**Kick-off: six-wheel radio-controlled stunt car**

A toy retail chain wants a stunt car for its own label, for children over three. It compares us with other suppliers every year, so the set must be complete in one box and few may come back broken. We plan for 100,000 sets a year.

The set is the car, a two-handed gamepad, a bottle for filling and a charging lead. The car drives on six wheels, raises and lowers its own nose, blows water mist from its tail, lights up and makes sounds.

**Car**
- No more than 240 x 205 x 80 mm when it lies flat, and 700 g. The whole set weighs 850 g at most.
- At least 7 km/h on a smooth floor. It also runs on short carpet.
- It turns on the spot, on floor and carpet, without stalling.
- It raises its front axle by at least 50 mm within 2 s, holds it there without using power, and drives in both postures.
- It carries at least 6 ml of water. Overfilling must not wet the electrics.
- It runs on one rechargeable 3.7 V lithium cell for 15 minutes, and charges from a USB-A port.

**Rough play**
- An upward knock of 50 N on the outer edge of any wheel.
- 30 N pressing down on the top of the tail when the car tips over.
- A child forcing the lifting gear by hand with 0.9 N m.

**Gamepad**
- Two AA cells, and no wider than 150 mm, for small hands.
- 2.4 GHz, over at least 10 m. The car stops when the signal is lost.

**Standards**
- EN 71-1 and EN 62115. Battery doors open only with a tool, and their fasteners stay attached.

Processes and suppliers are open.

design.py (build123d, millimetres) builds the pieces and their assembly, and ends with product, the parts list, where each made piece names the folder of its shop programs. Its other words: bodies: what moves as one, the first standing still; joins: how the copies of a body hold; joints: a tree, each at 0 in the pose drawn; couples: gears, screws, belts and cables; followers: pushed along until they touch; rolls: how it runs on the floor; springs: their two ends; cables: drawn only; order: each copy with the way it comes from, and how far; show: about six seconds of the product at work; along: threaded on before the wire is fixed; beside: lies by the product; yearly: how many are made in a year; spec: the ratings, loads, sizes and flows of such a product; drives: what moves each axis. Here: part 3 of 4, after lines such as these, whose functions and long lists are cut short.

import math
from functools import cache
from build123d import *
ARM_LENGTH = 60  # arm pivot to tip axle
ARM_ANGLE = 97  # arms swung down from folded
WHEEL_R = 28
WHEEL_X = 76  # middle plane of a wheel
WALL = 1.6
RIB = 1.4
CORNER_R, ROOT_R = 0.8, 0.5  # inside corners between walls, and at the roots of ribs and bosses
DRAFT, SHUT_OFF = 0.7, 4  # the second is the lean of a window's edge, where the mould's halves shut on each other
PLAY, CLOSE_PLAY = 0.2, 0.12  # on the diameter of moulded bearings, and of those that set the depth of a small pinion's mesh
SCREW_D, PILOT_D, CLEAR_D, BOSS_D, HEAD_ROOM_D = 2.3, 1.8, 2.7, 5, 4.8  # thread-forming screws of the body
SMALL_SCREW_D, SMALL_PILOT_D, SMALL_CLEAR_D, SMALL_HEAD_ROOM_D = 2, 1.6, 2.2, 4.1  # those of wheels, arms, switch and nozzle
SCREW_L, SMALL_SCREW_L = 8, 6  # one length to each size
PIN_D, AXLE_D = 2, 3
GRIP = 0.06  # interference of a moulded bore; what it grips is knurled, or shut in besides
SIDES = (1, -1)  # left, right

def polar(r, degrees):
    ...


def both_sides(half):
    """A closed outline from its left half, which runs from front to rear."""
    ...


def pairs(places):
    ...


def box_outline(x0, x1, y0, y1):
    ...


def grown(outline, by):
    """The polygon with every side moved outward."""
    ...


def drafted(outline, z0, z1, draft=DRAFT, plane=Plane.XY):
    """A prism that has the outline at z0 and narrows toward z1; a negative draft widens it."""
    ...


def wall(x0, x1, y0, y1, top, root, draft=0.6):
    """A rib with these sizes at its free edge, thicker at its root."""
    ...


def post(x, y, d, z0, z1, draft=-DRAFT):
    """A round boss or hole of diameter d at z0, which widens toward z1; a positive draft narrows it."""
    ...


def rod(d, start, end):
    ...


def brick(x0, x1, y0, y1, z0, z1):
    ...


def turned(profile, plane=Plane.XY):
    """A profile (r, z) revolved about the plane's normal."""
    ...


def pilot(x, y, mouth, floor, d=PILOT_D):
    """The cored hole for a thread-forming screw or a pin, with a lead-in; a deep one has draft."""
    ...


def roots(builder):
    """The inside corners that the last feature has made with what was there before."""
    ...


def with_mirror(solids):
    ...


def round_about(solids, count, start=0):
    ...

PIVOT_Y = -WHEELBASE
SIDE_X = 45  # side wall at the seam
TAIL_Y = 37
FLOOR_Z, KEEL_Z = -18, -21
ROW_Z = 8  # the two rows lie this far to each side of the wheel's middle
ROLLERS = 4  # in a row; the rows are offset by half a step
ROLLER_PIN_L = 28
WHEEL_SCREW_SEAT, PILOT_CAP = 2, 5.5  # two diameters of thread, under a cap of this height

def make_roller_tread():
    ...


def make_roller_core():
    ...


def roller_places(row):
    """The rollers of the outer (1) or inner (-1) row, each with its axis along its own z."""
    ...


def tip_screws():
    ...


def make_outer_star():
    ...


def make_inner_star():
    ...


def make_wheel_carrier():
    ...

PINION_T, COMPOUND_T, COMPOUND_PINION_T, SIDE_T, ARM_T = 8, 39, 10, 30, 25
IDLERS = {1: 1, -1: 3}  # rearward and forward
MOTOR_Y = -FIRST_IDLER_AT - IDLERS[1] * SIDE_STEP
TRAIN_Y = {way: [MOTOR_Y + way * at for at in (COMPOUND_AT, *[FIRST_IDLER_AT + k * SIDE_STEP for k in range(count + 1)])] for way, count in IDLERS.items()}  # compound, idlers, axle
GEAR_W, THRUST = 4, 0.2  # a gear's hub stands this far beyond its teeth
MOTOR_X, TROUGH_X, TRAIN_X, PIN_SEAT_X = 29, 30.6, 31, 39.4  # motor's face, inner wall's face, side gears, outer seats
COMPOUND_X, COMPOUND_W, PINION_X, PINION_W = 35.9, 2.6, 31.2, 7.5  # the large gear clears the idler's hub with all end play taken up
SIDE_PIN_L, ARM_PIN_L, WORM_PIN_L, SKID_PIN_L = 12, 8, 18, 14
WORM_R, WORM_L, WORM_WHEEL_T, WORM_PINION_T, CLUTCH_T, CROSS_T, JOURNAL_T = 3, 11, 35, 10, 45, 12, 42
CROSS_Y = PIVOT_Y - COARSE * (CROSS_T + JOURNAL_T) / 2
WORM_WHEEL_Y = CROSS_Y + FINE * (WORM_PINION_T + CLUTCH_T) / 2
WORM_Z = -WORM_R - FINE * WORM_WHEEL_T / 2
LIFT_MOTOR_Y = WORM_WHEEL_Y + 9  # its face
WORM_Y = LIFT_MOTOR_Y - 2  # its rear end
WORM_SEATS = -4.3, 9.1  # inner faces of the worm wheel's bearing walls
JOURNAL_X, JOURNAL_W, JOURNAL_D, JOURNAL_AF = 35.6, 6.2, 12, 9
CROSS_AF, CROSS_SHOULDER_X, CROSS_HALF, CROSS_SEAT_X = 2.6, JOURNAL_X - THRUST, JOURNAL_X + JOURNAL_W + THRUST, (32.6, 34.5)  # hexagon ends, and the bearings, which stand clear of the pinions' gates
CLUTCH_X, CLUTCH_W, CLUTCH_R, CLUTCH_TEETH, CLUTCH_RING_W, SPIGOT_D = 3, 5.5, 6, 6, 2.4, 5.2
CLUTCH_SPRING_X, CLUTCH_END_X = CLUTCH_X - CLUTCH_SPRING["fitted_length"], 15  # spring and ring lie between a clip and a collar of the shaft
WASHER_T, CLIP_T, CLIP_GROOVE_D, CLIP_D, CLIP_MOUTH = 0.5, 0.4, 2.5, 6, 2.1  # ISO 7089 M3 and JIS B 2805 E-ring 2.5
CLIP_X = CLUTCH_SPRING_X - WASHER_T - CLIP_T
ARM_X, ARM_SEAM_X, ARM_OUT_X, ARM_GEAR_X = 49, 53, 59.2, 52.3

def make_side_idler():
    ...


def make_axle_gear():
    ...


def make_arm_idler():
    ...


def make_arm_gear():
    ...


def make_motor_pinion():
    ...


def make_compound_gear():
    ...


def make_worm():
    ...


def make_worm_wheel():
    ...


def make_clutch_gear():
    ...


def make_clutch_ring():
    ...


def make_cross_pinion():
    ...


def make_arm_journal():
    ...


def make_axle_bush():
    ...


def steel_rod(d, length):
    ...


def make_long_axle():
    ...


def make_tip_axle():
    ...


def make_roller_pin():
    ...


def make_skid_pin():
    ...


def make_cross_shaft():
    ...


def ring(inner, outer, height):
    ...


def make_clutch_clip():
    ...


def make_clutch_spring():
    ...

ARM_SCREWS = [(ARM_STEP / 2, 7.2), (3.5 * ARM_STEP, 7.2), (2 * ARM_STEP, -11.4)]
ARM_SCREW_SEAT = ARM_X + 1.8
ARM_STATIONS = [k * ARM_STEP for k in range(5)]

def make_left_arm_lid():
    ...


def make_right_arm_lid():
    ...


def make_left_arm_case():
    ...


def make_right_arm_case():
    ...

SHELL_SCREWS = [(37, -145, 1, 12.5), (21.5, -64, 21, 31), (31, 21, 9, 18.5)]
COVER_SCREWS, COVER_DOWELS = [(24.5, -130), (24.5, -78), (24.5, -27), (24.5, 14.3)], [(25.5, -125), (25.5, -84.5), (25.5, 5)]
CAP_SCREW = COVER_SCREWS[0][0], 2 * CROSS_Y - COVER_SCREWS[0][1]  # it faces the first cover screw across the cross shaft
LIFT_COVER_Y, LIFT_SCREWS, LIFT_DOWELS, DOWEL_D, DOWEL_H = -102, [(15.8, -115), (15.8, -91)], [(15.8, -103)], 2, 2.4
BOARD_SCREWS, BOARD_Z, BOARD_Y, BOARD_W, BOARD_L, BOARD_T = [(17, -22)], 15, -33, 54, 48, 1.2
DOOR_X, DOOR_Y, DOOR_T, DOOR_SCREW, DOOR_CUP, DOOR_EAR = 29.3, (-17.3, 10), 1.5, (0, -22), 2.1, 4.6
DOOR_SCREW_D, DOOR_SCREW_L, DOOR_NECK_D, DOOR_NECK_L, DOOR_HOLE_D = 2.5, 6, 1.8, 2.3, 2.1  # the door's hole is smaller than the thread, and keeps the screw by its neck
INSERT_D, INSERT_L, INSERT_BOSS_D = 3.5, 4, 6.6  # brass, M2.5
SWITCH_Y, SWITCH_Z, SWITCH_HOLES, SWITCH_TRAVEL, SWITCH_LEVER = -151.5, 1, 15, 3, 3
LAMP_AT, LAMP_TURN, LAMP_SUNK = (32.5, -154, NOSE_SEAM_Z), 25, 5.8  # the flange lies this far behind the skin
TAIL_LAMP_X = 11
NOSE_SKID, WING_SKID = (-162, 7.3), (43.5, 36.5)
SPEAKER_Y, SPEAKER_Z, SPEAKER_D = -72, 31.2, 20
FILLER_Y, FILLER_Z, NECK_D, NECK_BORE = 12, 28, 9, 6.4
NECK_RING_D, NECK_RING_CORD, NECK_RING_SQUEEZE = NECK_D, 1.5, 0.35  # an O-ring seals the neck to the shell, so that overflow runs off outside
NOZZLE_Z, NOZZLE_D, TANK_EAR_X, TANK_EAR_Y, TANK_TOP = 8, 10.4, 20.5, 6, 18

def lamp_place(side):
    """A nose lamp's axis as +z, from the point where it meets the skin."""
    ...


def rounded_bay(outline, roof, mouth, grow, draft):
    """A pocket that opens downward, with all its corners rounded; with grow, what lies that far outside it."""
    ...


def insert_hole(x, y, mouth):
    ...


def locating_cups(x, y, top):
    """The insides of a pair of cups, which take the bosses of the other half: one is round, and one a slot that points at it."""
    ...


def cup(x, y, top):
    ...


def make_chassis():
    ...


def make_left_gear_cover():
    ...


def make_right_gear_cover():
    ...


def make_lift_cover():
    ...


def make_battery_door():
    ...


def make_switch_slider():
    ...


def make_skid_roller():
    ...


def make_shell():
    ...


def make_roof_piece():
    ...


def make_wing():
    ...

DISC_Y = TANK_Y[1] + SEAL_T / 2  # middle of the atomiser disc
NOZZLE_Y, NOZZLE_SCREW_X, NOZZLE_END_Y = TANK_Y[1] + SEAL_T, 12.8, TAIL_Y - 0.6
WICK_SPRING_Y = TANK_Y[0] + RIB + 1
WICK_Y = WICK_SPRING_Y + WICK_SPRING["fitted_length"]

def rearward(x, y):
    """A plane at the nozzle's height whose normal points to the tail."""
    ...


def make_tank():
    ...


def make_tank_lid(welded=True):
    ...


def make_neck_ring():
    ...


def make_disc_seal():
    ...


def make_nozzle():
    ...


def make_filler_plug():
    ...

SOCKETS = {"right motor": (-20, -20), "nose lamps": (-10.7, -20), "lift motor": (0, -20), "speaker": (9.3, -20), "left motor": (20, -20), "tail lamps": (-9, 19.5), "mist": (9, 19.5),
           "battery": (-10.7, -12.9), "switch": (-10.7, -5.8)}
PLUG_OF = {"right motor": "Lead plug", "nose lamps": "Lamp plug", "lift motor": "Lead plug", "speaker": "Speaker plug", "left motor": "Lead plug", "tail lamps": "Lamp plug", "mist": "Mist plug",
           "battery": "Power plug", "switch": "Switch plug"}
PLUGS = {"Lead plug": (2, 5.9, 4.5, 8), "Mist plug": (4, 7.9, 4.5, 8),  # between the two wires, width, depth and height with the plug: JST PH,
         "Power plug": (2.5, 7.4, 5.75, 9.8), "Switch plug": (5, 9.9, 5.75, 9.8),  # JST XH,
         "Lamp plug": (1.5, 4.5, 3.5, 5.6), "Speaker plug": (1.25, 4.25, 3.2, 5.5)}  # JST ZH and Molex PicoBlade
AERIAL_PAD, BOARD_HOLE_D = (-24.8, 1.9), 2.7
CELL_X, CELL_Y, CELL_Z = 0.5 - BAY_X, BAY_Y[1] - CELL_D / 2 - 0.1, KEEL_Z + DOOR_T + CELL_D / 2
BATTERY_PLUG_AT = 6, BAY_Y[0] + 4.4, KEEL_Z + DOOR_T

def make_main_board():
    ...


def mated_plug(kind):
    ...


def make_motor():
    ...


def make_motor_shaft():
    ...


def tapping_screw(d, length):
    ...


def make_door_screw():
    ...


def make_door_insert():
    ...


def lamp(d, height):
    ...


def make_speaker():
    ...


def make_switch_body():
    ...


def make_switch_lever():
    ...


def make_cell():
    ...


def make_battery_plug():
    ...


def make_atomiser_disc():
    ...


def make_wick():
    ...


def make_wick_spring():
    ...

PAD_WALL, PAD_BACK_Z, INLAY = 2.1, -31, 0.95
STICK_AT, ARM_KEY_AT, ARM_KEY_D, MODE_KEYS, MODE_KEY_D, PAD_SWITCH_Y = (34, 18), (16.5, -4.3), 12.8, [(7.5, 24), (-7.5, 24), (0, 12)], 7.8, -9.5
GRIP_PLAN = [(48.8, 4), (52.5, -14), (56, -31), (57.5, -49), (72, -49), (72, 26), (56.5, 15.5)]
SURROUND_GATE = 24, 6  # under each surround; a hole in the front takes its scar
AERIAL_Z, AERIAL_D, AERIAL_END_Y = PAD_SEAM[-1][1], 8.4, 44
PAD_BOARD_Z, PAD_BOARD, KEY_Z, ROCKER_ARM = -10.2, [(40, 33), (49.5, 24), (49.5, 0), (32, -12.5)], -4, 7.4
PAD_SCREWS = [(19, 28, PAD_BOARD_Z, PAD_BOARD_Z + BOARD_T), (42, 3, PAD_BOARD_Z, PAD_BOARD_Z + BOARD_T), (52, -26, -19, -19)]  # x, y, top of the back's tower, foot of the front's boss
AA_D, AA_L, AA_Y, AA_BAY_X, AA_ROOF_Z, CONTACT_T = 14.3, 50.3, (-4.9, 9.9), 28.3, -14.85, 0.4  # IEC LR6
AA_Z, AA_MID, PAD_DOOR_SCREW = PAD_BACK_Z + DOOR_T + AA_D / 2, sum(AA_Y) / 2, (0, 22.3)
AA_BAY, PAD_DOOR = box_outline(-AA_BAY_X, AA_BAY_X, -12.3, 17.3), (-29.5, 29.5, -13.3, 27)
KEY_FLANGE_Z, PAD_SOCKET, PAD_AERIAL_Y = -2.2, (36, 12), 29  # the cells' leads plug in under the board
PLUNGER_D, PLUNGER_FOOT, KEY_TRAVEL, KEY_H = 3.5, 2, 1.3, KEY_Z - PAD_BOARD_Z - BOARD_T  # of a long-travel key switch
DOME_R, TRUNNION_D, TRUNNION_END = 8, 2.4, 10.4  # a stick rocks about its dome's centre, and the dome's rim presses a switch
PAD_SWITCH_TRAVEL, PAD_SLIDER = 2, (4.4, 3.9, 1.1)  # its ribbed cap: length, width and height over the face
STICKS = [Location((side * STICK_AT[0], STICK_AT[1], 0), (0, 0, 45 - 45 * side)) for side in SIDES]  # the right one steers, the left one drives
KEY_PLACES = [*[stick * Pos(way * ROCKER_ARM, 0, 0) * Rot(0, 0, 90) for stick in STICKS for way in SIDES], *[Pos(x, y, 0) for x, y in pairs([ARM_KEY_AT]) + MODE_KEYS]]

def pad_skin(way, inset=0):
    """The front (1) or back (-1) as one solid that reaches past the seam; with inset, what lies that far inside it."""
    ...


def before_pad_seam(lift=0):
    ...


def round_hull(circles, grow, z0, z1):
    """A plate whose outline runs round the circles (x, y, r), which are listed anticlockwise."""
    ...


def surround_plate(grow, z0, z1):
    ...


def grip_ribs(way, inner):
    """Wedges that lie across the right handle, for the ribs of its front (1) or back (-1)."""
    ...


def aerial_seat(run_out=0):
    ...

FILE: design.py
def make_pad_front():
    board_top, triangle = PAD_BOARD_Z + BOARD_T, [(x, y - 0.4 * (x != 0), 6.2) for x, y in MODE_KEYS]
    with BuildPart() as bosses:
        add([post(x, y, BOSS_D - 0.4, foot, 1) for x, y, _, foot in pairs(PAD_SCREWS)])
        add(pad_skin(1, PAD_WALL * 0.75), mode=Mode.INTERSECT)
    with BuildPart() as front:
        add(pad_skin(1))
        add([*with_mirror([surround_plate(1.2, -1, 0.5)]), round_hull(triangle, 1.2, -1, 0.5)])  # beads
        add(before_pad_seam(), mode=Mode.INTERSECT)
        add([*with_mirror([surround_plate(0.1, -INLAY, 1)]), round_hull(triangle, 0, 0.1, 1)], mode=Mode.SUBTRACT)
        add([(zone - pad_skin(1, INLAY)).solid() for zone in with_mirror([drafted(GRIP_PLAN, -45, 5, -0.6)])], mode=Mode.SUBTRACT)
        add(pad_skin(1, PAD_WALL), mode=Mode.SUBTRACT)
        add(bosses.part)
        add([brick(-3.3, 3.3, way * (DOME_R + 0.2), way * TRUNNION_END, KEY_Z - 1.6, -1.5).moved(stick) for stick in STICKS for way in SIDES])  # forks of the trunnions
        r, reach = (TRUNNION_D + PLAY) / 2, TRUNNION_END + 0.1
        add([room.moved(stick) for stick in STICKS for room in (rod(2 * r, (0, -reach, KEY_Z), (0, reach, KEY_Z)), brick(-r, r, -reach, reach, KEY_Z - 2, KEY_Z))], mode=Mode.SUBTRACT)
        holes = [*pairs([(*STICK_AT, 2 * DOME_R + PLAY), (*ARM_KEY_AT, ARM_KEY_D + 0.5), (*SURROUND_GATE, 3)]), *[(x, y, MODE_KEY_D + 0.4) for x, y in MODE_KEYS], (0, 0, 3.2)]
        add([post(x, y, d, -3, 1, 0) for x, y, d in holes] + [brick(-4.3, 4.3, PAD_SWITCH_Y - 2.15, PAD_SWITCH_Y + 2.15, -3, 1), aerial_seat()], mode=Mode.SUBTRACT)
        add([pilot(x, y, foot, foot + 6.5) for x, y, _, foot in pairs(PAD_SCREWS)], mode=Mode.SUBTRACT)
    return front.part


def pad_grip(side):
    with BuildPart() as grip:
        add([(rib & pad_skin(1, -0.6)).solid() for rib in grip_ribs(1, 51)] + [pad_skin(1, -0.1)])
        add(drafted(grown(GRIP_PLAN, -0.1), -45, 5, -0.6), mode=Mode.INTERSECT)
        add(before_pad_seam(0.05), mode=Mode.INTERSECT)
        add(pad_skin(1, INLAY - 0.03), mode=Mode.SUBTRACT)
        if side < 0:
            mirror(about=Plane.YZ, mode=Mode.REPLACE)
    return grip.part


def make_right_grip():
    return pad_grip(1)


def make_left_grip():
    return pad_grip(-1)


def stick_surround(side):
    with BuildPart() as surround:
        add(surround_plate(0, -INLAY, 0.45))
        add(turned([(0, 0), (12, 0), (9, 2.6), (0, 2.6)]).translate((*STICK_AT, 0)))
        add([turned([(0, -2), (10.2, -2), (10.1, -0.2), (8.2, 1.4), (7.8, 1.4), (7.8, 3), (0, 3)]).translate((*STICK_AT, 0)), post(*ARM_KEY_AT, ARM_KEY_D + 0.5, -2, 1, 0)], mode=Mode.SUBTRACT)
        add([panel.translate((*STICK_AT, 0)) for panel in round_about([drafted([(11.3, -2), (13.9, -2.4), (13.9, 2.4), (11.3, 2)], 0.2, 3, -5)], 4, 45)], mode=Mode.SUBTRACT)  # sunk panels round the stick
        if side < 0:
            mirror(about=Plane.YZ, mode=Mode.REPLACE)
    return surround.part


def make_right_surround():
    return stick_surround(1)


def make_left_surround():
    return stick_surround(-1)


def aa_bay(grow=0):
    return rounded_bay(AA_BAY, AA_ROOF_Z, PAD_BACK_Z - 2, grow, 0.6)


def pad_tongue_slot():
    """The way for the door's tongue; the three sides that look into the bay lean."""
    foot, top, y = PAD_BACK_Z + DOOR_T - 0.1, AA_ROOF_Z + 3, PAD_DOOR[2]
    return (wall(-6, 6, y - 1.8, y + 1.5, foot, top, SHUT_OFF) & wall(-9, 9, y - 1.8, y + 5, foot - 1, top + 1)).solid()


def pad_tower_room(x, y, top, grow=0):
    return post(x, y, HEAD_ROOM_D + 2 * grow, top - WALL + grow * 4 / 3, PAD_BACK_Z - 14, -0.6)


def make_pad_back():
    low, door_top, (x0, x1, y0, y1) = PAD_BACK_Z - 1, PAD_BACK_Z + DOOR_T, PAD_DOOR
    boss_top = door_top + DOOR_CUP + INSERT_L + 2.7
    with BuildPart() as inside:
        add([aa_bay(RIB), brick(x0 - 1.3, x1 + 1.3, y0 - 1.3, y1 + 1.3, low, door_top + 1.2), post(*PAD_DOOR_SCREW, 9.9, door_top + DOOR_CUP + RIB, low), post(*PAD_DOOR_SCREW, INSERT_BOSS_D, boss_top, low)])
        add(wall(-2.4, 2.4, AA_BAY[2][1] + 1, PAD_DOOR_SCREW[1] - 1, boss_top - 0.2, low))  # it joins the insert's boss to the bay
        add([pad_tower_room(x, y, top, 1.2) for x, y, top, _ in pairs(PAD_SCREWS)] + with_mirror([post(38, 22, 2.6, PAD_BOARD_Z, low), wall(9, 10.2, -8, 13, PAD_BOARD_Z, AA_ROOF_Z + 0.5)]))
        add(pad_skin(-1, PAD_WALL / 2), mode=Mode.INTERSECT)
    with BuildPart() as back:
        add([pad_skin(-1, -0.3), *with_mirror([(rib & pad_skin(-1, -0.9)).solid() for rib in grip_ribs(-1, 53)])])
        add(with_mirror([drafted([(26, 38), (40, 36), (39.5, 42), (36, 43.2), (29, 43), (26.5, 41.8)], -8, -19.5, 2)]))  # blind shoulder keys
        add([before_pad_seam(), pad_skin(-1, PAD_WALL - 0.6)], mode=Mode.SUBTRACT)
        add(inside.part)
        fillet([edge for edge in roots(back) if edge.is_closed], ROOT_R)
        add([cup(x, y, top) for x, y, top, _ in pairs(PAD_SCREWS[2:])])  # cups in both handles centre the front
        add([aa_bay(), brick(x0 - 0.15, x1 + 0.15, y0 - 0.15, y1 + 0.15, low, door_top), post(*PAD_DOOR_SCREW, 7.5, door_top + DOOR_CUP, low), pad_tongue_slot()], mode=Mode.SUBTRACT)
        add(with_mirror([wall(AA_BAY_X - 1.8, AA_BAY_X + 0.6, y + way * 3.8, y + way * 5.8, door_top, AA_ROOF_Z + 0.5) for y in AA_Y for way in SIDES]))  # rails of the contacts
        add(with_mirror([slot for y in AA_Y for slot in (wall(AA_BAY_X - CONTACT_T - 0.1, AA_BAY_X + 0.05, y - 4.55, y + 4.55, AA_ROOF_Z + 0.05, low, 0.55), brick(AA_BAY_X - 0.9, AA_BAY_X, y - 1.5, y + 1.5, AA_ROOF_Z - 1, AA_ROOF_Z + 3))]), mode=Mode.SUBTRACT)
        add([hole for x, y, top, _ in pairs(PAD_SCREWS) for hole in (pad_tower_room(x, y, top), post(x, y, CLEAR_D, top - 3, top + 1, 0))] + locating_cups(*PAD_SCREWS[2][:3]), mode=Mode.SUBTRACT)
        add([*insert_hole(*PAD_DOOR_SCREW, door_top + DOOR_CUP), aerial_seat()], mode=Mode.SUBTRACT)
    return back.part


def make_pad_door():
    top, (x0, x1, y0, y1) = PAD_BACK_Z + DOOR_T, PAD_DOOR
    with BuildPart() as door:
        with BuildSketch(Plane.XY.offset(PAD_BACK_Z)):
            with Locations((0, (y0 + y1) / 2)):
                RectangleRounded(x1 - x0, y1 - y0, 1.5)
        extrude(amount=DOOR_T)
        add([brick(-5.7, 5.7, y0 - 1.2, y0 + 1.5, top, top + 1.1), post(*PAD_DOOR_SCREW, 7.2, top + DOOR_CUP, top - 0.5)])
        add([post(*PAD_DOOR_SCREW, HEAD_ROOM_D, PAD_BACK_Z + DOOR_CUP, PAD_BACK_Z - 1), post(*PAD_DOOR_SCREW, DOOR_HOLE_D, PAD_BACK_Z, top + 4, 0)], mode=Mode.SUBTRACT)
    return door.part


def make_stick_rocker():
    foot, inner = PAD_BOARD_Z + BOARD_T + 0.1, DOME_R - 1.3  # the foot meets the board under a thumb's weight
    on = lambda sphere, r: (r, KEY_Z + math.sqrt(sphere ** 2 - r ** 2))
    with BuildPart() as rocker:
        with BuildSketch(Plane.XZ):
            with BuildLine():
                Line((DOME_R, KEY_Z), (inner, KEY_Z))
                ThreePointArc((inner, KEY_Z), on(inner, 5), on(inner, 1.6))
                Polyline(on(inner, 1.6), (1.4, foot + 0.7), (0.5, foot), (0, foot), (0, 7.2), (1.7, 7.2), (2, 6.9), on(DOME_R, 2))
                ThreePointArc(on(DOME_R, 2), on(DOME_R, 6), (DOME_R, KEY_Z))
            make_face()
        revolve(axis=Axis.Z)
        add([rod(TRUNNION_D, (0, way * (inner - 0.3), KEY_Z), (0, way * TRUNNION_END, KEY_Z)) for way in SIDES])
    return rocker.part


def make_stick_cap():
    with BuildPart() as cap:
        add(turned([(0, 7.2), (2.05, 7.2), (2.05, 4.3), (2.3, 4), (3.2, 4), (3.3, 6.6), (7.9, 6.6), (7.85, 8.8), (0, 8.8)]))
        fillet(cap.edges().group_by(Axis.Z)[-1], 0.7)
        add(with_mirror([drafted([(1, -4), (6, 0), (1, 4)], 9.2, 8.5, -15)]))  # arrows
    return cap.part


def pad_key(d):
    r, top = d / 2, 2.6
    with BuildPart() as key:
        add(turned([(0, top), (r - 0.06, top), (r, KEY_FLANGE_Z), (r + 0.9, KEY_FLANGE_Z), (r + 0.9, KEY_FLANGE_Z - 1), (r - 1.1, KEY_FLANGE_Z - 1), (r - 1.2, top - 1.4), (1.3, top - 1.4), (1.2, KEY_Z), (0, KEY_Z)]))
        fillet(key.edges().group_by(Axis.Z)[-1], 1)
        add(wall(0.7 - r, r - 0.7, -0.55, 0.55, KEY_Z, top - 1))  # it lands on the switch's case at full travel
    return key.part


def make_arm_key():
    return pad_key(ARM_KEY_D)


def make_mode_key():
    return pad_key(MODE_KEY_D)


def make_aerial_neck():
    r, start = AERIAL_D / 2, PAD_BOARD[0][1] + 0.2  # its z is the gamepad's y
    with BuildPart() as neck:
        add(turned([(r - 1.3, start), (r + 0.7, start), (r + 0.7, start + 2), (r, start + 2), (r, 39), (r - 0.06, AERIAL_END_Y - 0.4), (r - 0.4, AERIAL_END_Y), (r - 1.5, AERIAL_END_Y)]))
    return neck.part

def make_aerial_cap():
    plug = AERIAL_D / 2 - 1.55
    with BuildPart() as cap:
        with BuildSketch(Plane.XZ):
            with BuildLine():
                Polyline((0, 4.6), (plug - 1.3, 3.8), (plug - 1.1, -3), (plug - 0.3, -3), (plug, -2.6), (plug, 0), (5.1, 0), (5.1, 1.4), (4.6, 1.8))
                CenterArc((0, 1.8), 4.6, 0, 90)
                Line((0, 6.4), (0, 4.6))
            make_face()
        revolve(axis=Axis.Z)
    return cap.part


def make_pad_board():
    with BuildPart() as board:
        with BuildSketch():
            Polygon(*both_sides(PAD_BOARD)[::-1], align=None)
            with Locations(*[(x, y) for x, y, *_ in pairs(PAD_SCREWS[:2])]):
                Circle(BOARD_HOLE_D / 2, mode=Mode.SUBTRACT)
        extrude(amount=BOARD_T)
    return board.part


def make_key_switch():
    with BuildPart() as switch:
        add([brick(-3, 3, -3, 3, 0, KEY_H - KEY_TRAVEL), *[brick(-3.4, 3.4, y - 0.35, y + 0.35, 0, 0.3) for y in (-2, 2)]])
        add(post(0, 0, PLUNGER_D + 0.06, PLUNGER_FOOT - KEY_TRAVEL, KEY_H, 0), mode=Mode.SUBTRACT)
    return switch.part


def make_key_plunger():
    with BuildPart() as plunger:
        add(post(0, 0, PLUNGER_D, PLUNGER_FOOT, KEY_H, 0))
    return plunger.part


def make_pad_switch():
    with BuildPart() as switch:
        add(brick(-4.3, 4.3, -2.2, 2.2, 0, 4.7))
        add(brick(-PAD_SWITCH_TRAVEL / 2 - 1, PAD_SWITCH_TRAVEL / 2 + 1, -1.05, 1.05, 2.5, 5), mode=Mode.SUBTRACT)
    return switch.part


def make_pad_switch_lever():
    with BuildPart() as lever:
        add(brick(-1, 1, -1, 1, 2.55, 8.7))
    return lever.part


def make_pad_slider():
    length, width, top = PAD_SLIDER
    with BuildPart() as slider:  # origin: the gamepad's face
        add(drafted(box_outline(-length / 2, length / 2, -width / 2, width / 2), -2.6, top))
        add([brick(x - 0.3, x + 0.3, -width, width, top - 0.4, top + 1) for x in (-1.1, 0, 1.1)], mode=Mode.SUBTRACT)
        add([brick(GRIP / 2 - 1, 1 - GRIP / 2, GRIP / 2 - 1, 1 - GRIP / 2, -3, -0.3), drafted(box_outline(-1.3, 1.3, -1.3, 1.3), -2.61, -2.2, 45)], mode=Mode.SUBTRACT)
    return slider.part


def make_aa_cell():
    with BuildPart() as cell:
        add(turned([(0, 0), (AA_D / 2 - 0.4, 0), (AA_D / 2, 0.5), (AA_D / 2, AA_L - 1.7), (AA_D / 2 - 0.4, AA_L - 1.2), (2.55, AA_L - 1.2), (2.55, AA_L), (0, AA_L)]))
    return cell.part


def cell_contact(reach, root):
    """A plate with a solder tag, and a pip or a conical spring that reaches the cell; y points to the board."""
    half = AA_D / 2 - 0.05
    with BuildPart() as contact:
        add([drafted([(way * 4.4, -1), (way * 4.65, -1), (way * 4.4, 1.5)], 0, CONTACT_T, 0) for way in SIDES])  # barbs bite into the rails
        add([brick(-4.5, 4.5, -half, half + 0.25, 0, CONTACT_T), brick(-1.2, 1.2, half, half + 3.2, 0, CONTACT_T), Solid.make_cone(root, 2, reach - CONTACT_T, Plane.XY.offset(CONTACT_T))])
    return contact.part


# ---------------------------------------------------------------- Filling bottle and charging lead, both bought

BOTTLE_R, BOTTLE_H, BOTTLE_NECK_R, BOTTLE_NECK_Z, SPOUT_Z = 14.3, 52, 10, 56, 73


def make_bottle():
    with BuildPart() as bottle:
        for inset, mode in ((0, Mode.ADD), (0.5, Mode.SUBTRACT)):
            r, neck = BOTTLE_R - inset, BOTTLE_NECK_R - 2 * inset
            with BuildSketch(Plane.XZ) as section:
                Polygon((0, inset), (r, inset), (r, BOTTLE_H - inset), (neck, BOTTLE_NECK_Z - 1.5 - inset), (neck, SPOUT_Z - 1.5 + inset), (0, SPOUT_Z - 1.5 + inset), align=None)
                fillet(section.vertices().group_by(Axis.X)[-1], 3.5 - inset)
            revolve(axis=Axis.Z, mode=mode)
    return bottle.part


def make_bottle_spout():
    r, seat_z = BOTTLE_NECK_R + 1.6, SPOUT_Z - 1.5
    with BuildPart() as spout:
        add(turned([(BOTTLE_NECK_R, BOTTLE_NECK_Z), (r, BOTTLE_NECK_Z), (r, SPOUT_Z - 1), (r - 1, SPOUT_Z + 0.5), (8.5, SPOUT_Z + 1), (8, SPOUT_Z + 4), (5.6, SPOUT_Z + 5), (1.3, 104), (0.6, 104), (4.7, SPOUT_Z + 4), (7, SPOUT_Z + 3), (7.4, seat_z), (BOTTLE_NECK_R, seat_z)]))
        add(round_about([brick(r - 0.3, r + 0.3, -0.4, 0.4, BOTTLE_NECK_Z + 1.5, SPOUT_Z - 2)], 36))
    return spout.part


def make_spout_cap():
    with BuildPart() as cap:
        add(turned([(5.6, SPOUT_Z + 5), (7.4, SPOUT_Z + 5), (7.2, SPOUT_Z + 7), (6.4, SPOUT_Z + 8), (2.7, 104.5), (1.8, 106), (0, 106), (0, 104), (1.8, 104)]))
    return cap.part


def make_charger():
    with BuildPart() as charger:  # x points to the plug
        with BuildSketch():
            Polygon((0, -8.8), (0, 8.8), (-26, 8.8), (-31, 5), (-31, -5), (-26, -8.8), align=None)
        extrude(amount=9)
        fillet(charger.edges(), 1.4)
        add([brick(-33, -30, -3.4, 3.4, 1.7, 7.3), brick(-36.6, -33, -2.6, 2.6, 2.5, 6.5), brick(-38.5, -34.4, -3.6, 3.6, 1.5, 7.5)])  # strain relief
        add(brick(-22, -6, -4.5, 4.5, 8.7, 10), mode=Mode.SUBTRACT)
    return charger.part


def make_usb_plug():
    with BuildPart() as plug:  # USB-A, 12 x 4.5
        add(brick(0, 15, -6, 6, 2.25, 6.75))
        add([brick(5, 16, -5.7, 5.7, 4.4, 6.45), *[brick(x, x + 2, y - 1.2, y + 1.2, 6.4, 7) for x in (2, 8) for y in (-3, 3)]], mode=Mode.SUBTRACT)
    return plug.part


def make_charging_plug():
    with BuildPart() as plug:  # JST SM, two pins at 2.5
        add([brick(0, 15, -4, 4, 0, 6), brick(-5, 0, -2.8, 2.8, 0.8, 5.2), *[brick(9, 15, y - 0.6, y + 0.6, 6, 8) for y in (-3.4, 3.4)], brick(0, 2, -5.2, 5.2, 1.5, 4.5)])
        add(brick(7, 16, -3, 3, 0.8, 5.2), mode=Mode.SUBTRACT)
    return plug.part

# ---------------------------------------------------------------- Where everything sits

TIP_Y, TIP_Z = PIVOT_Y + polar(ARM_LENGTH, -ARM_ANGLE)[0], polar(ARM_LENGTH, -ARM_ANGLE)[1]
PITCH = math.degrees(math.atan2(-TIP_Z, -TIP_Y))  # the car stands on its rear and tip wheels
CAR = Pos(0, 0, WHEEL_R) * Rot(-PITCH, 0, 0)
AXLES = {"rear": (0, 0), "pivot": (PIVOT_Y, 0), "tip": (TIP_Y, TIP_Z)}
SPOKE_ANGLES = {1: (12, 23, 77), -1: (42, 17, 53)}
NAMES = {1: "left", -1: "right"}


def on_shaft(side, x, y, z=0, angle=0):
    """A piece whose own z points outboard on that side, turned from the tail toward the roof."""
    return CAR * Plane((side * x, y, z), x_dir=(0, 1, 0), z_dir=(side, 0, 0)).location * Rot(0, 0, side * angle)


def in_car(x, y, z, turn=(0, 0, 0)):
    return CAR * Location((x, y, z), turn)


def sockets_for(kind):
    return [in_car(x, BOARD_Y + y, BOARD_Z + BOARD_T) for name, (x, y) in SOCKETS.items() if PLUG_OF[name] == kind]


def meshed(angle, teeth, other, toward):
    """How the other gear is turned, which lies in that direction from the first."""
    return toward + 180 + (180 - (angle - toward) * teeth) / other


def side_train(way):
    """Turns of compound, idlers and axle gear, from the motor outward."""
    toward = 90 - 90 * way
    angles = [meshed(0, PINION_T, COMPOUND_T, toward)]
    for teeth in (COMPOUND_PINION_T, *[SIDE_T] * IDLERS[way]):
        angles.append(meshed(angles[-1], teeth, SIDE_T, toward))
    return angles


UPSIDE_DOWN = (180, 0, 0)
TRAINS = [list(zip(TRAIN_Y[way], side_train(way))) for way in IDLERS]  # rearward, forward
CROSS_TURN = meshed(-ARM_ANGLE, JOURNAL_T, CROSS_T, 180)
WORM_WHEEL_TURN = meshed(CROSS_TURN, CLUTCH_T, WORM_PINION_T, 0)

arms = [on_shaft(side, 0, PIVOT_Y, 0, -ARM_ANGLE) for side in SIDES]
wheels = [on_shaft(side, WHEEL_X, y, z, angle) for side in SIDES for (y, z), angle in zip(AXLES.values(), SPOKE_ANGLES[side])]
rollers = [wheel * place for wheel in wheels for row in SIDES for place in roller_places(row)]
inner_stars = [wheel * Pos(0, 0, -ROW_Z) * Rot(0, 0, 45) * Rot(*UPSIDE_DOWN) for wheel in wheels]
wheel_screws = [half * Pos(x, y, WHEEL_SCREW_SEAT) for wheel, star in zip(wheels, inner_stars) for half in (wheel * Pos(0, 0, ROW_Z) * Rot(*UPSIDE_DOWN), star) for x, y in tip_screws()]
compounds = [(side, *train[0]) for side in SIDES for train in TRAINS]
idlers = [(side, *idler) for side in SIDES for train in TRAINS for idler in train[1:-1]]
lift_motor = CAR * Plane((0, LIFT_MOTOR_Y, WORM_Z), x_dir=(1, 0, 0), z_dir=(0, -1, 0)).location
motors = [*[on_shaft(side, MOTOR_X, MOTOR_Y, 0, 90) for side in SIDES], lift_motor]
skids = [NOSE_SKID, WING_SKID]

PAD = Pos(-103.5, -309.5, 53.35) * Rot(0, 0, -82) * Rot(63, 0, 0)
BOTTLE, CHARGER, CHARGING_PLUG = Pos(-200.5, -103.5, 0), Location((-195, -178, 0), (0, 0, -57)), Location((-230, -71, 0), (0, 0, 45))
PAD_BOARD_TOP = PAD_BOARD_Z + BOARD_T
PLUS_REACH = 1.7  # of a contact's pip; the spring takes up the rest of the bay


def in_aa_bay(y, end, x=AA_BAY_X):
    """A place on a cell's axis toward that end of the bay, whose z points to the other end."""
    return PAD * Plane((end * x, y, AA_Z), x_dir=(0, -end, 0), z_dir=(-end, 0, 0)).location

if __name__ == "__main__":
    body_screw, small_screw = tapping_screw(SCREW_D, SCREW_L), tapping_screw(SMALL_SCREW_D, SMALL_SCREW_L)
    outer_star, wheel_carrier, inner_star = make_outer_star(), make_wheel_carrier(), make_inner_star()
    tread, core, roller_pin = make_roller_tread(), make_roller_core(), make_roller_pin()
    motor, motor_shaft, pinion, compound, side_idler, axle_gear = make_motor(), make_motor_shaft(), make_motor_pinion(), make_compound_gear(), make_side_idler(), make_axle_gear()
    arm_gear, arm_idler, journal, cross_pinion, bush = make_arm_gear(), make_arm_idler(), make_arm_journal(), make_cross_pinion(), make_axle_bush()
    long_axle, tip_axle, side_pin, arm_pin, skid_pin = make_long_axle(), make_tip_axle(), steel_rod(PIN_D, SIDE_PIN_L), steel_rod(PIN_D, ARM_PIN_L), make_skid_pin()
    skid, nose_lamp, tail_lamp = make_skid_roller(), lamp(5, 8.6), lamp(3, 5.2)
    lead_plug, mist_plug, power_plug, switch_plug, lamp_plug, speaker_plug = map(mated_plug, PLUGS)
    key_plunger, door_screw, door_insert = make_key_plunger(), make_door_screw(), make_door_insert()
    stick_rocker, stick_cap, arm_key, mode_key, key_switch, aa_cell = make_stick_rocker(), make_stick_cap(), make_arm_key(), make_mode_key(), make_key_switch(), make_aa_cell()
    plus_contact, minus_contact = cell_contact(PLUS_REACH, 2.6), cell_contact(2 * AA_BAY_X - AA_L - PLUS_REACH, 3.4)
    assembly = Compound(children=[
        CAR * make_chassis(),  # Chassis-1
        CAR * make_shell(),  # Shell-1
        CAR * make_wing(),  # Wing-1
        CAR * make_roof_piece(),  # Roof piece-1
        *[on_shaft(1, 0, y, z) * skid for y, z in skids],  # Skid roller
        *[on_shaft(1, -SKID_PIN_L / 2, y, z) * skid_pin for y, z in skids],  # Skid pin
        CAR * make_left_gear_cover(),  # Left gear cover-1
        CAR * make_right_gear_cover(),  # Right gear cover-1
        CAR * make_lift_cover(),  # Lift cover-1
        CAR * make_battery_door(),  # Battery door-1
        *[place * motor for place in motors],  # Motor
        *[place * motor_shaft for place in motors],  # Motor shaft
        *[on_shaft(side, PINION_X, MOTOR_Y) * pinion for side in SIDES],  # Motor pinion
        *[on_shaft(side, TRAIN_X, y, 0, turn) * compound for side, y, turn in compounds],  # Compound gear
        *[on_shaft(side, TRAIN_X, y, 0, turn) * side_idler for side, y, turn in idlers],  # Side idler
        *[on_shaft(side, MOTOR_X, y) * side_pin for side, y, _ in compounds + idlers],  # Side pin
        *[on_shaft(side, TRAIN_X, train[-1][0], 0, train[-1][1]) * axle_gear for side in SIDES for train in TRAINS],  # Axle gear
        *[on_shaft(side, 0, y) * long_axle for side in SIDES for y in (0, PIVOT_Y)],  # Long axle
        *[on_shaft(side, 0, 0) * bush for side in SIDES],  # Axle bush
        lift_motor * Pos(0, 0, LIFT_MOTOR_Y - WORM_Y) * Rot(0, 0, 90 + WORM_WHEEL_T * (WORM_WHEEL_TURN + 90)) * make_worm(),  # Worm-1
        on_shaft(1, 0, WORM_WHEEL_Y, 0, WORM_WHEEL_TURN) * make_worm_wheel(),  # Worm wheel-1
        on_shaft(1, (sum(WORM_SEATS) - WORM_PIN_L) / 2, WORM_WHEEL_Y) * steel_rod(PIN_D, WORM_PIN_L),  # Worm wheel pin-1
        on_shaft(1, 0, CROSS_Y, 0, CROSS_TURN) * make_cross_shaft(),  # Cross shaft-1
        on_shaft(1, CLUTCH_X, CROSS_Y, 0, CROSS_TURN) * make_clutch_gear(),  # Clutch gear-1
        on_shaft(1, CLUTCH_X + CLUTCH_W, CROSS_Y, 0, CROSS_TURN) * make_clutch_ring(),  # Clutch ring-1
        on_shaft(1, CLUTCH_SPRING_X, CROSS_Y) * make_clutch_spring(),  # Clutch spring-1
        on_shaft(1, CLUTCH_SPRING_X - WASHER_T, CROSS_Y) * ring(3.2, 7, WASHER_T),  # Clutch washer-1
        on_shaft(1, CLIP_X, CROSS_Y, 0, 270) * make_clutch_clip(),  # Clutch clip-1
        *[on_shaft(side, CROSS_SHOULDER_X, CROSS_Y, 0, CROSS_TURN) * cross_pinion for side in SIDES],  # Cross pinion
        *[arm * Pos(0, 0, JOURNAL_X) * journal for arm in arms],  # Arm journal
        arms[0] * make_left_arm_lid(),  # Left arm lid-1
        arms[0] * make_left_arm_case(),  # Left arm case-1
        arms[1] * make_right_arm_lid(),  # Right arm lid-1
        arms[1] * make_right_arm_case(),  # Right arm case-1
        *[arm * Pos(x, 0, ARM_GEAR_X) * arm_gear for arm in arms for x in ARM_STATIONS[::4]],  # Arm gear
        *[arm * Pos(x, 0, ARM_GEAR_X) * arm_idler for arm in arms for x in ARM_STATIONS[1:4]],  # Arm idler
        *[arm * Pos(x, 0, (ARM_X + ARM_OUT_X - ARM_PIN_L) / 2) * arm_pin for arm in arms for x in ARM_STATIONS[1:4]],  # Arm pin
        *[arm * Pos(ARM_LENGTH, 0, 0) * tip_axle for arm in arms],  # Tip axle
        *[arm * Location((x, side * y, ARM_SCREW_SEAT), UPSIDE_DOWN) * small_screw for arm, side in zip(arms, SIDES) for x, y in ARM_SCREWS],  # Arm screw
        *[wheel * Pos(0, 0, ROW_Z) * outer_star for wheel in wheels],  # Outer star
        *[wheel * wheel_carrier for wheel in wheels],  # Wheel carrier
        *[place * inner_star for place in inner_stars],  # Inner star
        *[place * small_screw for place in wheel_screws],  # Wheel screw
        *[place * tread for place in rollers],  # Roller tread
        *[place * core for place in rollers],  # Roller core
        *[place * Pos(0, 0, -ROLLER_PIN_L / 2) * roller_pin for place in rollers],  # Roller pin
        *[in_car(x, y, top - WALL, UPSIDE_DOWN) * body_screw for x, y, top, _ in pairs(SHELL_SCREWS)],  # Shell screw
        *[in_car(x, y, WALL) * body_screw for x, y in pairs([*COVER_SCREWS, *LIFT_SCREWS, CAP_SCREW])],  # Cover screw
        in_car(*DOOR_SCREW, KEEL_Z + DOOR_CUP, UPSIDE_DOWN) * door_screw,  # Door screw-1
        in_car(*DOOR_SCREW, KEEL_Z + DOOR_T + DOOR_CUP, UPSIDE_DOWN) * door_insert,  # Door insert-1
        in_car(0, BOARD_Y, BOARD_Z) * make_main_board(),  # Main board-1
        *[in_car(x, y, BOARD_Z + BOARD_T) * body_screw for x, y in pairs(BOARD_SCREWS)],  # Board screw
        *[place * lead_plug for place in sockets_for("Lead plug")],  # Lead plug
        *[place * mist_plug for place in sockets_for("Mist plug")],  # Mist plug
        *[place * power_plug for place in sockets_for("Power plug")],  # Power plug
        *[place * switch_plug for place in sockets_for("Switch plug")],  # Switch plug
        *[place * lamp_plug for place in sockets_for("Lamp plug")],  # Lamp plug
        *[place * speaker_plug for place in sockets_for("Speaker plug")],  # Speaker plug
        on_shaft(1, CELL_X, CELL_Y, CELL_Z) * make_cell(),  # Cell-1
        in_car(*BATTERY_PLUG_AT) * make_battery_plug(),  # Battery plug-1
        in_car(0, SWITCH_Y, SWITCH_Z) * make_switch_body(),  # Switch body-1
        in_car(SWITCH_TRAVEL / 2, SWITCH_Y, SWITCH_Z) * make_switch_lever(),  # Switch lever-1
        in_car(SWITCH_TRAVEL / 2, SWITCH_Y, SWITCH_Z) * make_switch_slider(),  # Switch slider-1
        *[in_car(side * SWITCH_HOLES / 2, SWITCH_Y, SWITCH_Z + 0.5) * small_screw for side in SIDES],  # Switch screw
        *[CAR * lamp_place(side) * Pos(0, 0, -LAMP_SUNK - 1.05) * nose_lamp for side in SIDES],  # Nose lamp
        *[in_car(side * TAIL_LAMP_X, TAIL_Y - WALL - 1.2, 0, (-90, 0, 0)) * tail_lamp for side in SIDES],  # Tail lamp
        in_car(0, SPEAKER_Y, SPEAKER_Z) * make_speaker(),  # Speaker-1
        CAR * make_tank(),  # Tank-1
        CAR * make_tank_lid(),  # Tank lid-1
        in_car(0, FILLER_Y, FILLER_Z - WALL - (NECK_RING_CORD - NECK_RING_SQUEEZE) / 2) * make_neck_ring(),  # Neck ring-1
        *[in_car(side * TANK_EAR_X, TANK_EAR_Y, TANK_TOP - WALL, UPSIDE_DOWN) * body_screw for side in SIDES],  # Tank screw
        CAR * rearward(0, WICK_SPRING_Y).location * make_wick_spring(),  # Wick spring-1
        CAR * rearward(0, WICK_Y).location * make_wick(),  # Wick-1
        CAR * rearward(0, DISC_Y).location * make_atomiser_disc(),  # Atomiser disc-1
        CAR * rearward(0, DISC_Y).location * make_disc_seal(),  # Disc seal-1
        CAR * rearward(0, NOZZLE_Y).location * make_nozzle(),  # Nozzle-1
        *[CAR * rearward(side * NOZZLE_SCREW_X, NOZZLE_Y + WALL).location * small_screw for side in SIDES],  # Nozzle screw
        in_car(0, FILLER_Y, FILLER_Z) * make_filler_plug(),  # Filler plug-1
        PAD * make_pad_front(),  # Pad front-1
        PAD * make_pad_back(),  # Pad back-1
        PAD * make_pad_door(),  # Pad door-1
        PAD * make_left_grip(),  # Left grip-1
        PAD * make_right_grip(),  # Right grip-1
        PAD * make_left_surround(),  # Left surround-1
        PAD * make_right_surround(),  # Right surround-1
        *[PAD * stick * stick_rocker for stick in STICKS],  # Stick rocker
        *[PAD * stick * stick_cap for stick in STICKS],  # Stick cap
        *[PAD * Pos(x, y, 0) * arm_key for x, y in pairs([ARM_KEY_AT])],  # Arm key
        *[PAD * Pos(x, y, 0) * mode_key for x, y in MODE_KEYS],  # Mode key
        PAD * Location((0, 0, AERIAL_Z), (-90, 0, 0)) * make_aerial_neck(),  # Aerial neck-1
        PAD * Location((0, AERIAL_END_Y, AERIAL_Z), (-90, 0, 0)) * make_aerial_cap(),  # Aerial cap-1
        PAD * Pos(0, 0, PAD_BOARD_Z) * make_pad_board(),  # Pad board-1
        *[PAD * Pos(0, 0, PAD_BOARD_TOP) * place * key_switch for place in KEY_PLACES],  # Key switch
        *[PAD * Pos(0, 0, PAD_BOARD_TOP) * place * key_plunger for place in KEY_PLACES],  # Key plunger
        PAD * Pos(0, PAD_SWITCH_Y, PAD_BOARD_TOP) * make_pad_switch(),  # Pad switch-1
        PAD * Pos(PAD_SWITCH_TRAVEL / 2, PAD_SWITCH_Y, PAD_BOARD_TOP) * make_pad_switch_lever(),  # Pad switch lever-1
        PAD * Pos(PAD_SWITCH_TRAVEL / 2, PAD_SWITCH_Y, 0) * make_pad_slider(),  # Pad slider-1
        PAD * Location((*PAD_SOCKET, PAD_BOARD_Z), UPSIDE_DOWN) * lead_plug,  # Pad plug-1
        PAD * Pos(0, 0, PAD_BOARD_TOP + 4) * tail_lamp,  # Pad lamp-1
        *[in_aa_bay(y, end) * plus_contact for y, end in zip(AA_Y, SIDES)],  # Plus contact
        *[in_aa_bay(y, -end) * minus_contact for y, end in zip(AA_Y, SIDES)],  # Minus contact
        *[in_aa_bay(y, -end, AA_L + PLUS_REACH - AA_BAY_X) * aa_cell for y, end in zip(AA_Y, SIDES)],  # AA cell
        *[PAD * Location((x, y, top - WALL), UPSIDE_DOWN) * body_screw for x, y, top, _ in pairs(PAD_SCREWS)],  # Pad screw
        PAD * Location((*PAD_DOOR_SCREW, PAD_BACK_Z + DOOR_CUP), UPSIDE_DOWN) * door_screw,  # Door screw-2
        PAD * Location((*PAD_DOOR_SCREW, PAD_BACK_Z + DOOR_T + DOOR_CUP), UPSIDE_DOWN) * door_insert,  # Door insert-2
        BOTTLE * make_bottle(),  # Bottle-1
        BOTTLE * make_bottle_spout(),  # Bottle spout-1
        BOTTLE * make_spout_cap(),  # Spout cap-1
        CHARGER * make_charger(),  # Charger-1
        CHARGER * make_usb_plug(),  # USB plug-1
        CHARGING_PLUG * make_charging_plug(),  # Charging plug-1
    ])


# ---------------------------------------------------------------- The product

def point(place, *xyz):
    return [round(v, 3) for v in (place * Pos(*xyz)).position]


def heading(place, *xyz):
    return [round(v, 5) for v in (place * Pos(*xyz)).position - place.position]


def copies(name, *numbers):
    return [f"{name}-{k}" for k in numbers]


def made(name, material, finish, **more):
    return {name: {"folder": name.lower().replace(" ", "_"), "material": material, "finish": finish, **more}}


def put(names, way=None, travel=30, **more):
    return {"put": [names] if isinstance(names, str) else names, **({"from": way, "travel": travel} if way else {}), **more}


def hinge(name, on, at, axis, **more):
    return {"name": name, "type": "hinge", "on": on, "moves": name, "at": at, "axis": axis, **more}


def geared(follows, drive, ratio, follower, driver):
    return {"follows": follows, "drive": drive, "ratio": ratio, "between": [follower, driver]}


def wire(d, colour, route, place=CAR, start=None):
    ways = [(Vector(route[min(k + 1, len(route) - 1)]) - Vector(route[max(k - 1, 0)])).normalized() for k in range(len(route))]
    return {"d": d, "finish": f"{colour} plastic", "through": [["chassis", point(place, *p), heading(place, *way)] for p, way in zip(route, [start or ways[0], *ways[1:]])]}


IVORY, GREY, ORANGE, WHITE, BLACK = "#eeeee2 plastic", "#6a6e76 plastic", "#f4661e plastic", "#f4f4f0 plastic", "#1c1d21 plastic"
UP, DOWN, LEFT, RIGHT, BACK = (heading(CAR, *way) for way in ((0, 0, 1), (0, 0, -1), (1, 0, 0), (-1, 0, 0), (0, 1, 0)))
OUT = {1: LEFT, -1: RIGHT}
MOTOR_NAME, SWITCH_NAME = "small brushed DC motor 130, 3.7 V, 13000 rpm, with knurled shaft and 100 nF across its tabs", "panel slide switch SPDT 3 A, holes 15 apart, 3 mm travel"

pieces = {}
for name in ("Chassis", "Shell", "Wing", "Battery door", "Left gear cover", "Right gear cover", "Lift cover", "Left arm lid", "Left arm case", "Right arm lid", "Right arm case", "Tank", "Nozzle"):
    pieces |= made(name, "ABS", IVORY)
pieces |= made("Tank lid", "ABS", IVORY, set=True)
for name in ("Outer star", "Wheel carrier", "Inner star"):
    pieces |= made(name, "ABS", GREY)
for name in ("Motor pinion", "Side idler", "Arm idler", "Worm", "Clutch gear", "Axle bush"):
    pieces |= made(name, "acetal (POM)", WHITE)
for name in ("Compound gear", "Axle gear", "Arm gear", "Worm wheel", "Clutch ring"):
    pieces |= made(name, "PA6", "#e6dcb4 plastic")
for name in ("Long axle", "Tip axle", "Cross shaft"):
    pieces |= made(name, "bolt steel 23MnB4", "nickel")
for name in ("Roller pin", "Skid pin"):
    pieces |= made(name, "cold-heading steel C10C", "nickel")
pieces |= made("Cross pinion", "PA6-GF30", BLACK) | made("Arm journal", "PA6-GF30", BLACK) | made("Clutch spring", "spring steel", "blackened steel") | made("Wick spring", "stainless steel 304", "stainless steel")
pieces |= made("Skid roller", "acetal (POM)", IVORY) | made("Roof piece", "ABS", BLACK) | made("Switch slider", "ABS", ORANGE) | made("Roller core", "PP", ORANGE) | made("Roller tread", "TPE", "black rubber")
pieces |= made("Disc seal", "silicone", "white rubber") | made("Filler plug", "silicone", "#eeeee2 rubber") | made("Main board", "FR4", "green")
pieces |= {name: {"bought": f"TAPPING {SCREW_D}x{SCREW_L}"} for name in ("Shell screw", "Cover screw", "Tank screw", "Board screw", "Pad screw")}
pieces |= {name: {"bought": f"TAPPING {SMALL_SCREW_D}x{SMALL_SCREW_L}"} for name in ("Switch screw", "Wheel screw", "Arm screw", "Nozzle screw")}
pieces |= {name: {"bought": f"ISO2338 {PIN_D}x{length}"} for name, length in (("Side pin", SIDE_PIN_L), ("Arm pin", ARM_PIN_L), ("Worm wheel pin", WORM_PIN_L))}
pieces |= {
    "Motor": {"bought": MOTOR_NAME, "material": "steel", "finish": "zinc steel", "grams": 16.6},
    "Motor shaft": {"bought": MOTOR_NAME, "material": "steel", "finish": "steel", "grams": 0.27},
    "Switch body": {"bought": SWITCH_NAME, "material": "zinc steel", "finish": "zinc steel", "grams": 0.9},
    "Switch lever": {"bought": SWITCH_NAME, "material": "pom", "finish": "black plastic", "grams": 0.06},
    "Door screw": {"bought": "captive pan-head screw M2.5 x 6 with waisted shank, cross recess", "material": "steel", "finish": "zinc steel", "grams": 0.4,
                   "threads": [{"male": True, "d": DOOR_SCREW_D, "pitch": 0.45, "from": [0, 0, -DOOR_NECK_L], "to": [0, 0, -DOOR_SCREW_L]}]},
    "Door insert": {"bought": f"INSERT M{DOOR_SCREW_D}x{INSERT_L}"},
    "Clutch washer": {"bought": "ISO7089 M3"},
    "Clutch clip": {"bought": f"E-ring JIS B 2805, size {CLIP_GROOVE_D}", "material": "spring steel", "finish": "blackened steel", "grams": 0.06, "flexible": True},
    "Neck ring": {"bought": f"ORING {NECK_RING_D}x{NECK_RING_CORD}"},
    "Cell": {"bought": "lithium-ion cell 14500, 3.7 V, 500 mAh, 10 C (5 A), with protection circuit that cuts off at 7 A, PTC thermistor in its cap, and leads", "material": "steel", "finish": "#2a62c8 plastic", "grams": 19},
    "Battery plug": {"bought": "latching connector pair JST SM, 2 pins, 3 A", "material": "PA6", "finish": "black plastic", "grams": 0.8},
    "Lead plug": {"bought": "keyed connector JST PH, 2 pins, 2 A, socket and plug", "material": "PA6", "finish": "white plastic", "grams": 0.2},
    "Power plug": {"bought": "keyed connector JST XH, 2 pins, 3 A, socket and plug", "material": "PA6", "finish": "white plastic", "grams": 0.4},
    "Mist plug": {"bought": "keyed connector JST PH, 3 pins, 2 A, 100 V, socket and plug", "material": "PA6", "finish": "white plastic", "grams": 0.27},
    "Switch plug": {"bought": "keyed connector JST XH, 3 pins, 3 A, socket and plug", "material": "PA6", "finish": "white plastic", "grams": 0.55},
    "Lamp plug": {"bought": "keyed connector JST ZH, 2 pins, 1 A, socket and plug", "material": "PA6", "finish": "white plastic", "grams": 0.1},
    "Speaker plug": {"bought": "keyed connector Molex PicoBlade, 2 pins, 1 A, socket and plug", "material": "PA6", "finish": "white plastic", "grams": 0.08},
    "Nose lamp": {"bought": "LED 5", "finish": "#35e85a plastic"},
    "Tail lamp": {"bought": "LED 3", "finish": "red plastic"},
    "Speaker": {"bought": "film-cone toy speaker 20 mm, 8 ohm, 0.5 W", "material": "zinc steel", "finish": "zinc steel", "grams": 2.5},
    "Atomiser disc": {"bought": "perforated piezo atomiser disc 16 mm, 110 kHz, 1.5 W", "material": "stainless steel 304", "finish": "stainless steel", "grams": 0.6},
    "Wick": {"bought": "cotton wick 5 mm", "material": "felt", "finish": "white", "grams": 0.1},
}

bodies = {"chassis": []}
joints, couples, followers, joins, order = [], [], [], [], []

# Wheels: rollers turn on pins that the two halves of each spoke tip trap
for w in range(len(wheels)):
    steps = [put(f"Outer star-{w + 1}")]
    inboard, wheel_body = heading(wheels[w], 0, 0, -1), f"{NAMES[SIDES[w // 3]]} {list(AXLES)[w % 3]} wheel"
    numbers = range(2 * ROLLERS * w + 1, 2 * ROLLERS * (w + 1) + 1)
    bodies[wheel_body] = [f"{name}-{w + 1}" for name in ("Outer star", "Wheel carrier", "Inner star")] + copies("Wheel screw", *numbers) + copies("Roller pin", *numbers)
    for row, closer in ((numbers[:ROLLERS], "Wheel carrier"), (numbers[ROLLERS:], "Inner star")):
        for k in row:
            axis = heading(rollers[k - 1], 0, 0, 1)
            bodies[f"roller {k}"] = [f"Roller core-{k}", f"Roller tread-{k}"]
            joins.append([f"Roller tread-{k}", f"Roller core-{k}", "overmould"])
            order.append({"group": f"roller {k}", "steps": [put(f"Roller core-{k}"), put(f"Roller tread-{k}", axis, 25), put(f"Roller pin-{k}", axis, 28)]})  # the tread is moulded round the core
            steps.append(put(f"@roller {k}", inboard, 25))
        steps += [put(f"{closer}-{w + 1}", inboard, 25), put(copies("Wheel screw", *row), inboard, 25)]
    order.append({"group": wheel_body, "steps": steps})
roller_joints = [hinge(f"roller {k + 1}", f"{NAMES[SIDES[k // 24]]} {list(AXLES)[k // 8 % 3]} wheel", point(place, 0, 0, 0), heading(place, 0, 0, 1)) for k, place in enumerate(rollers)]

# Each side: the motor's pinion drives one train to the rear axle and one to the pivot axle, and the arm's train goes on to the tip axle
side_steps, idler_count = {}, sum(IDLERS.values())

for s, side in enumerate(SIDES):
    name, out, inboard = NAMES[side], OUT[side], OUT[-side]
    shaft = lambda body, y, z=0, on="chassis", x=TRAIN_X + GEAR_W / 2, **more: joints.append(hinge(body, on, point(CAR, side * x, y, z), LEFT, **more))
    arm, rotor, lid, case = f"{name} arm", f"{name} motor", f"{name.title()} arm lid-1", f"{name.title()} arm case-1"
    bodies[arm] = [lid, case, f"Arm journal-{s + 1}", *copies("Arm screw", 3 * s + 1, 3 * s + 2, 3 * s + 3)]
    bodies[rotor] = [f"Motor shaft-{s + 1}", f"Motor pinion-{s + 1}"]
    shaft(arm, PIVOT_Y, x=SIDE_X)
    shaft(rotor, MOTOR_Y)
    joins += [[*bodies[rotor], "press"], [f"Arm journal-{s + 1}", lid, "press"]]
    order.append({"group": rotor, "steps": [put([f"Motor-{s + 1}", f"Motor shaft-{s + 1}"]), put(f"Motor pinion-{s + 1}", out, 10)]})
    side_steps[side] = []
    for t, (end, way) in enumerate(zip(("rear", "pivot"), IDLERS)):
        c, first = 2 * s + t + 1, idler_count * s + IDLERS[1] * t + 1
        chain = [(rotor, f"Motor pinion-{s + 1}", None)]
        gears = [("compound", f"Compound gear-{c}", f"Side pin-{c}", COMPOUND_T / PINION_T)]
        gears += [(f"idler {k + 1}", f"Side idler-{first + k}", f"Side pin-{len(compounds) + first + k}", 1 if k else SIDE_T / COMPOUND_PINION_T) for k in range(IDLERS[way])]
        for (label, gear, pin, step_down), y in zip(gears, TRAIN_Y[way]):
            body = f"{name} {end} {label}"
            bodies[body] = [gear]
            shaft(body, y)
            order.append({"group": body, "steps": [put(gear), put(pin, out, 14)]})
            chain.append((body, gear, step_down))
        side_steps[side] += [put(f"@{body}", UP, 30) for body, _, _ in chain[:0:-1]]
        wheel_body = f"{name} {end} wheel"
        bodies[wheel_body] += [f"Axle gear-{c}", f"Long axle-{c}"]
        shaft(wheel_body, AXLES[end][0])
        joins += [[f"Axle gear-{c}", f"Long axle-{c}", "press"], [f"Wheel carrier-{3 * s + t + 1}", f"Long axle-{c}", "press"]]
        chain.append((wheel_body, f"Axle gear-{c}", 1))
        for (fast, fast_gear, _), (slow, slow_gear, step_down) in zip(chain, chain[1:]):
            couples.append(geared(fast, slow, -step_down, fast_gear, slow_gear) if end == "rear" else geared(slow, fast, -1 / step_down, slow_gear, fast_gear))
    side_steps[side].append(put(f"@{rotor}", UP, 30))
    # Each wheel is pressed on until its bore bottoms, while an anvil can still back the axle's inner end
    order.append({"group": f"{name} rear axle", "steps": [put(f"Long axle-{2 * s + 1}"), put(f"Axle gear-{2 * s + 1}", inboard, 10), put(f"Axle bush-{s + 1}", out, 32), put(f"@{name} rear wheel", out, 25)]})
    pivot_gear, tip_gear, pivot_axle, tip_axle_name = f"Arm gear-{2 * s + 1}", f"Arm gear-{2 * s + 2}", f"Long axle-{2 * s + 2}", f"Tip axle-{s + 1}"
    bodies[f"{name} pivot wheel"].append(pivot_gear)
    bodies[f"{name} tip wheel"] += [tip_gear, tip_axle_name]
    joins += [[pivot_gear, pivot_axle, "press"], [tip_gear, tip_axle_name, "press"], [f"Wheel carrier-{3 * s + 3}", tip_axle_name, "press"]]
    order += [{"group": f"{name} pivot axle", "steps": [put(pivot_axle), put(pivot_gear, inboard, 30)]}, {"group": f"{name} tip axle", "steps": [put(tip_axle_name), put(tip_gear, inboard, 8)]}]
    arm_steps, chain = [put(case), put(f"@{name} pivot axle", inboard, 30), put(f"@{name} tip axle", inboard, 30)], [(f"{name} pivot wheel", pivot_gear)]
    for k in range(3):
        body, gear, pin = f"{name} arm idler {k + 1}", f"Arm idler-{3 * s + k + 1}", f"Arm pin-{3 * s + k + 1}"
        bodies[body] = [gear]
        bodies[arm].append(pin)
        shaft(body, PIVOT_Y + (TIP_Y - PIVOT_Y) * (k + 1) / 4, TIP_Z * (k + 1) / 4, arm, ARM_GEAR_X + GEAR_W / 2)
        order.append({"group": body, "steps": [put(gear), put(pin, out, 10)]})
        arm_steps.append(put(f"@{body}", inboard, 15))
        chain.append((body, gear))
    shaft(f"{name} tip wheel", TIP_Y, TIP_Z, arm, ARM_GEAR_X + GEAR_W / 2)
    chain.append((f"{name} tip wheel", tip_gear))
    followers.append({"joint": chain[1][0], "between": [chain[1][1], pivot_gear], "pushed": True})
    couples += [geared(body, before, -1, gear, driver) for (before, driver), (body, gear) in zip(chain[1:], chain[2:])]
    arm_steps += [put(lid, inboard, 30), put(bodies[arm][3:6], inboard, 15), put(f"Arm journal-{s + 1}", inboard, 26), put(f"Axle gear-{2 * s + 2}", inboard, 10)]
    order.append({"group": arm, "steps": [*arm_steps, *[put(f"@{name} {axle} wheel", out, 25) for axle in ("pivot", "tip")]]})

# Arm swing: worm, worm wheel, clutch, cross shaft and both journals
bodies["cross shaft"] = ["Cross shaft-1", "Clutch gear-1", "Clutch ring-1", "Clutch spring-1", "Clutch washer-1", "Clutch clip-1", *copies("Cross pinion", 1, 2)]
bodies["worm wheel"], bodies["lift motor"] = ["Worm wheel-1"], ["Motor shaft-3", "Worm-1"]
joints += [hinge("cross shaft", "chassis", point(CAR, 0, CROSS_Y, 0), LEFT), hinge("worm wheel", "chassis", point(CAR, 0, WORM_WHEEL_Y, 0), LEFT), hinge("lift motor", "chassis", point(lift_motor, 0, 0, 0), heading(lift_motor, 0, 0, 1))]
couples += [geared("cross shaft", "left arm", -JOURNAL_T / CROSS_T, "Cross pinion-1", "Arm journal-1"), geared("right arm", "cross shaft", -CROSS_T / JOURNAL_T, "Arm journal-2", "Cross pinion-2"),
            geared("worm wheel", "cross shaft", -CLUTCH_T / WORM_PINION_T, "Worm wheel-1", "Clutch gear-1"), geared("lift motor", "worm wheel", WORM_WHEEL_T, "Worm-1", "Worm wheel-1")]
joins += [[part, "Cross shaft-1", "press"] for part in ("Clutch ring-1", *copies("Cross pinion", 1, 2))] + [[*bodies["lift motor"], "press"]]

# Skid rollers and power switch
for k, name in enumerate(("nose skid", "wing skid")):
    bodies[name] = [f"Skid roller-{k + 1}", f"Skid pin-{k + 1}"]
    joints.append(hinge(name, "chassis", point(CAR, 0, *skids[k]), LEFT))
    joins.append([*bodies[name], "press"])
bodies["power switch"] = ["Switch lever-1", "Switch slider-1"]
joints += [{"name": "power switch", "type": "slide", "on": "chassis", "moves": "power switch", "at": point(CAR, 0, SWITCH_Y, SWITCH_Z), "axis": LEFT, "range": [-SWITCH_TRAVEL, 0], "holds_by": ["Switch lever-1", "Switch body-1"]}, *roller_joints]
lead_plugs = [f"{kind}-{k + 1}" for kind in PLUGS for k in range(len(sockets_for(kind)))]
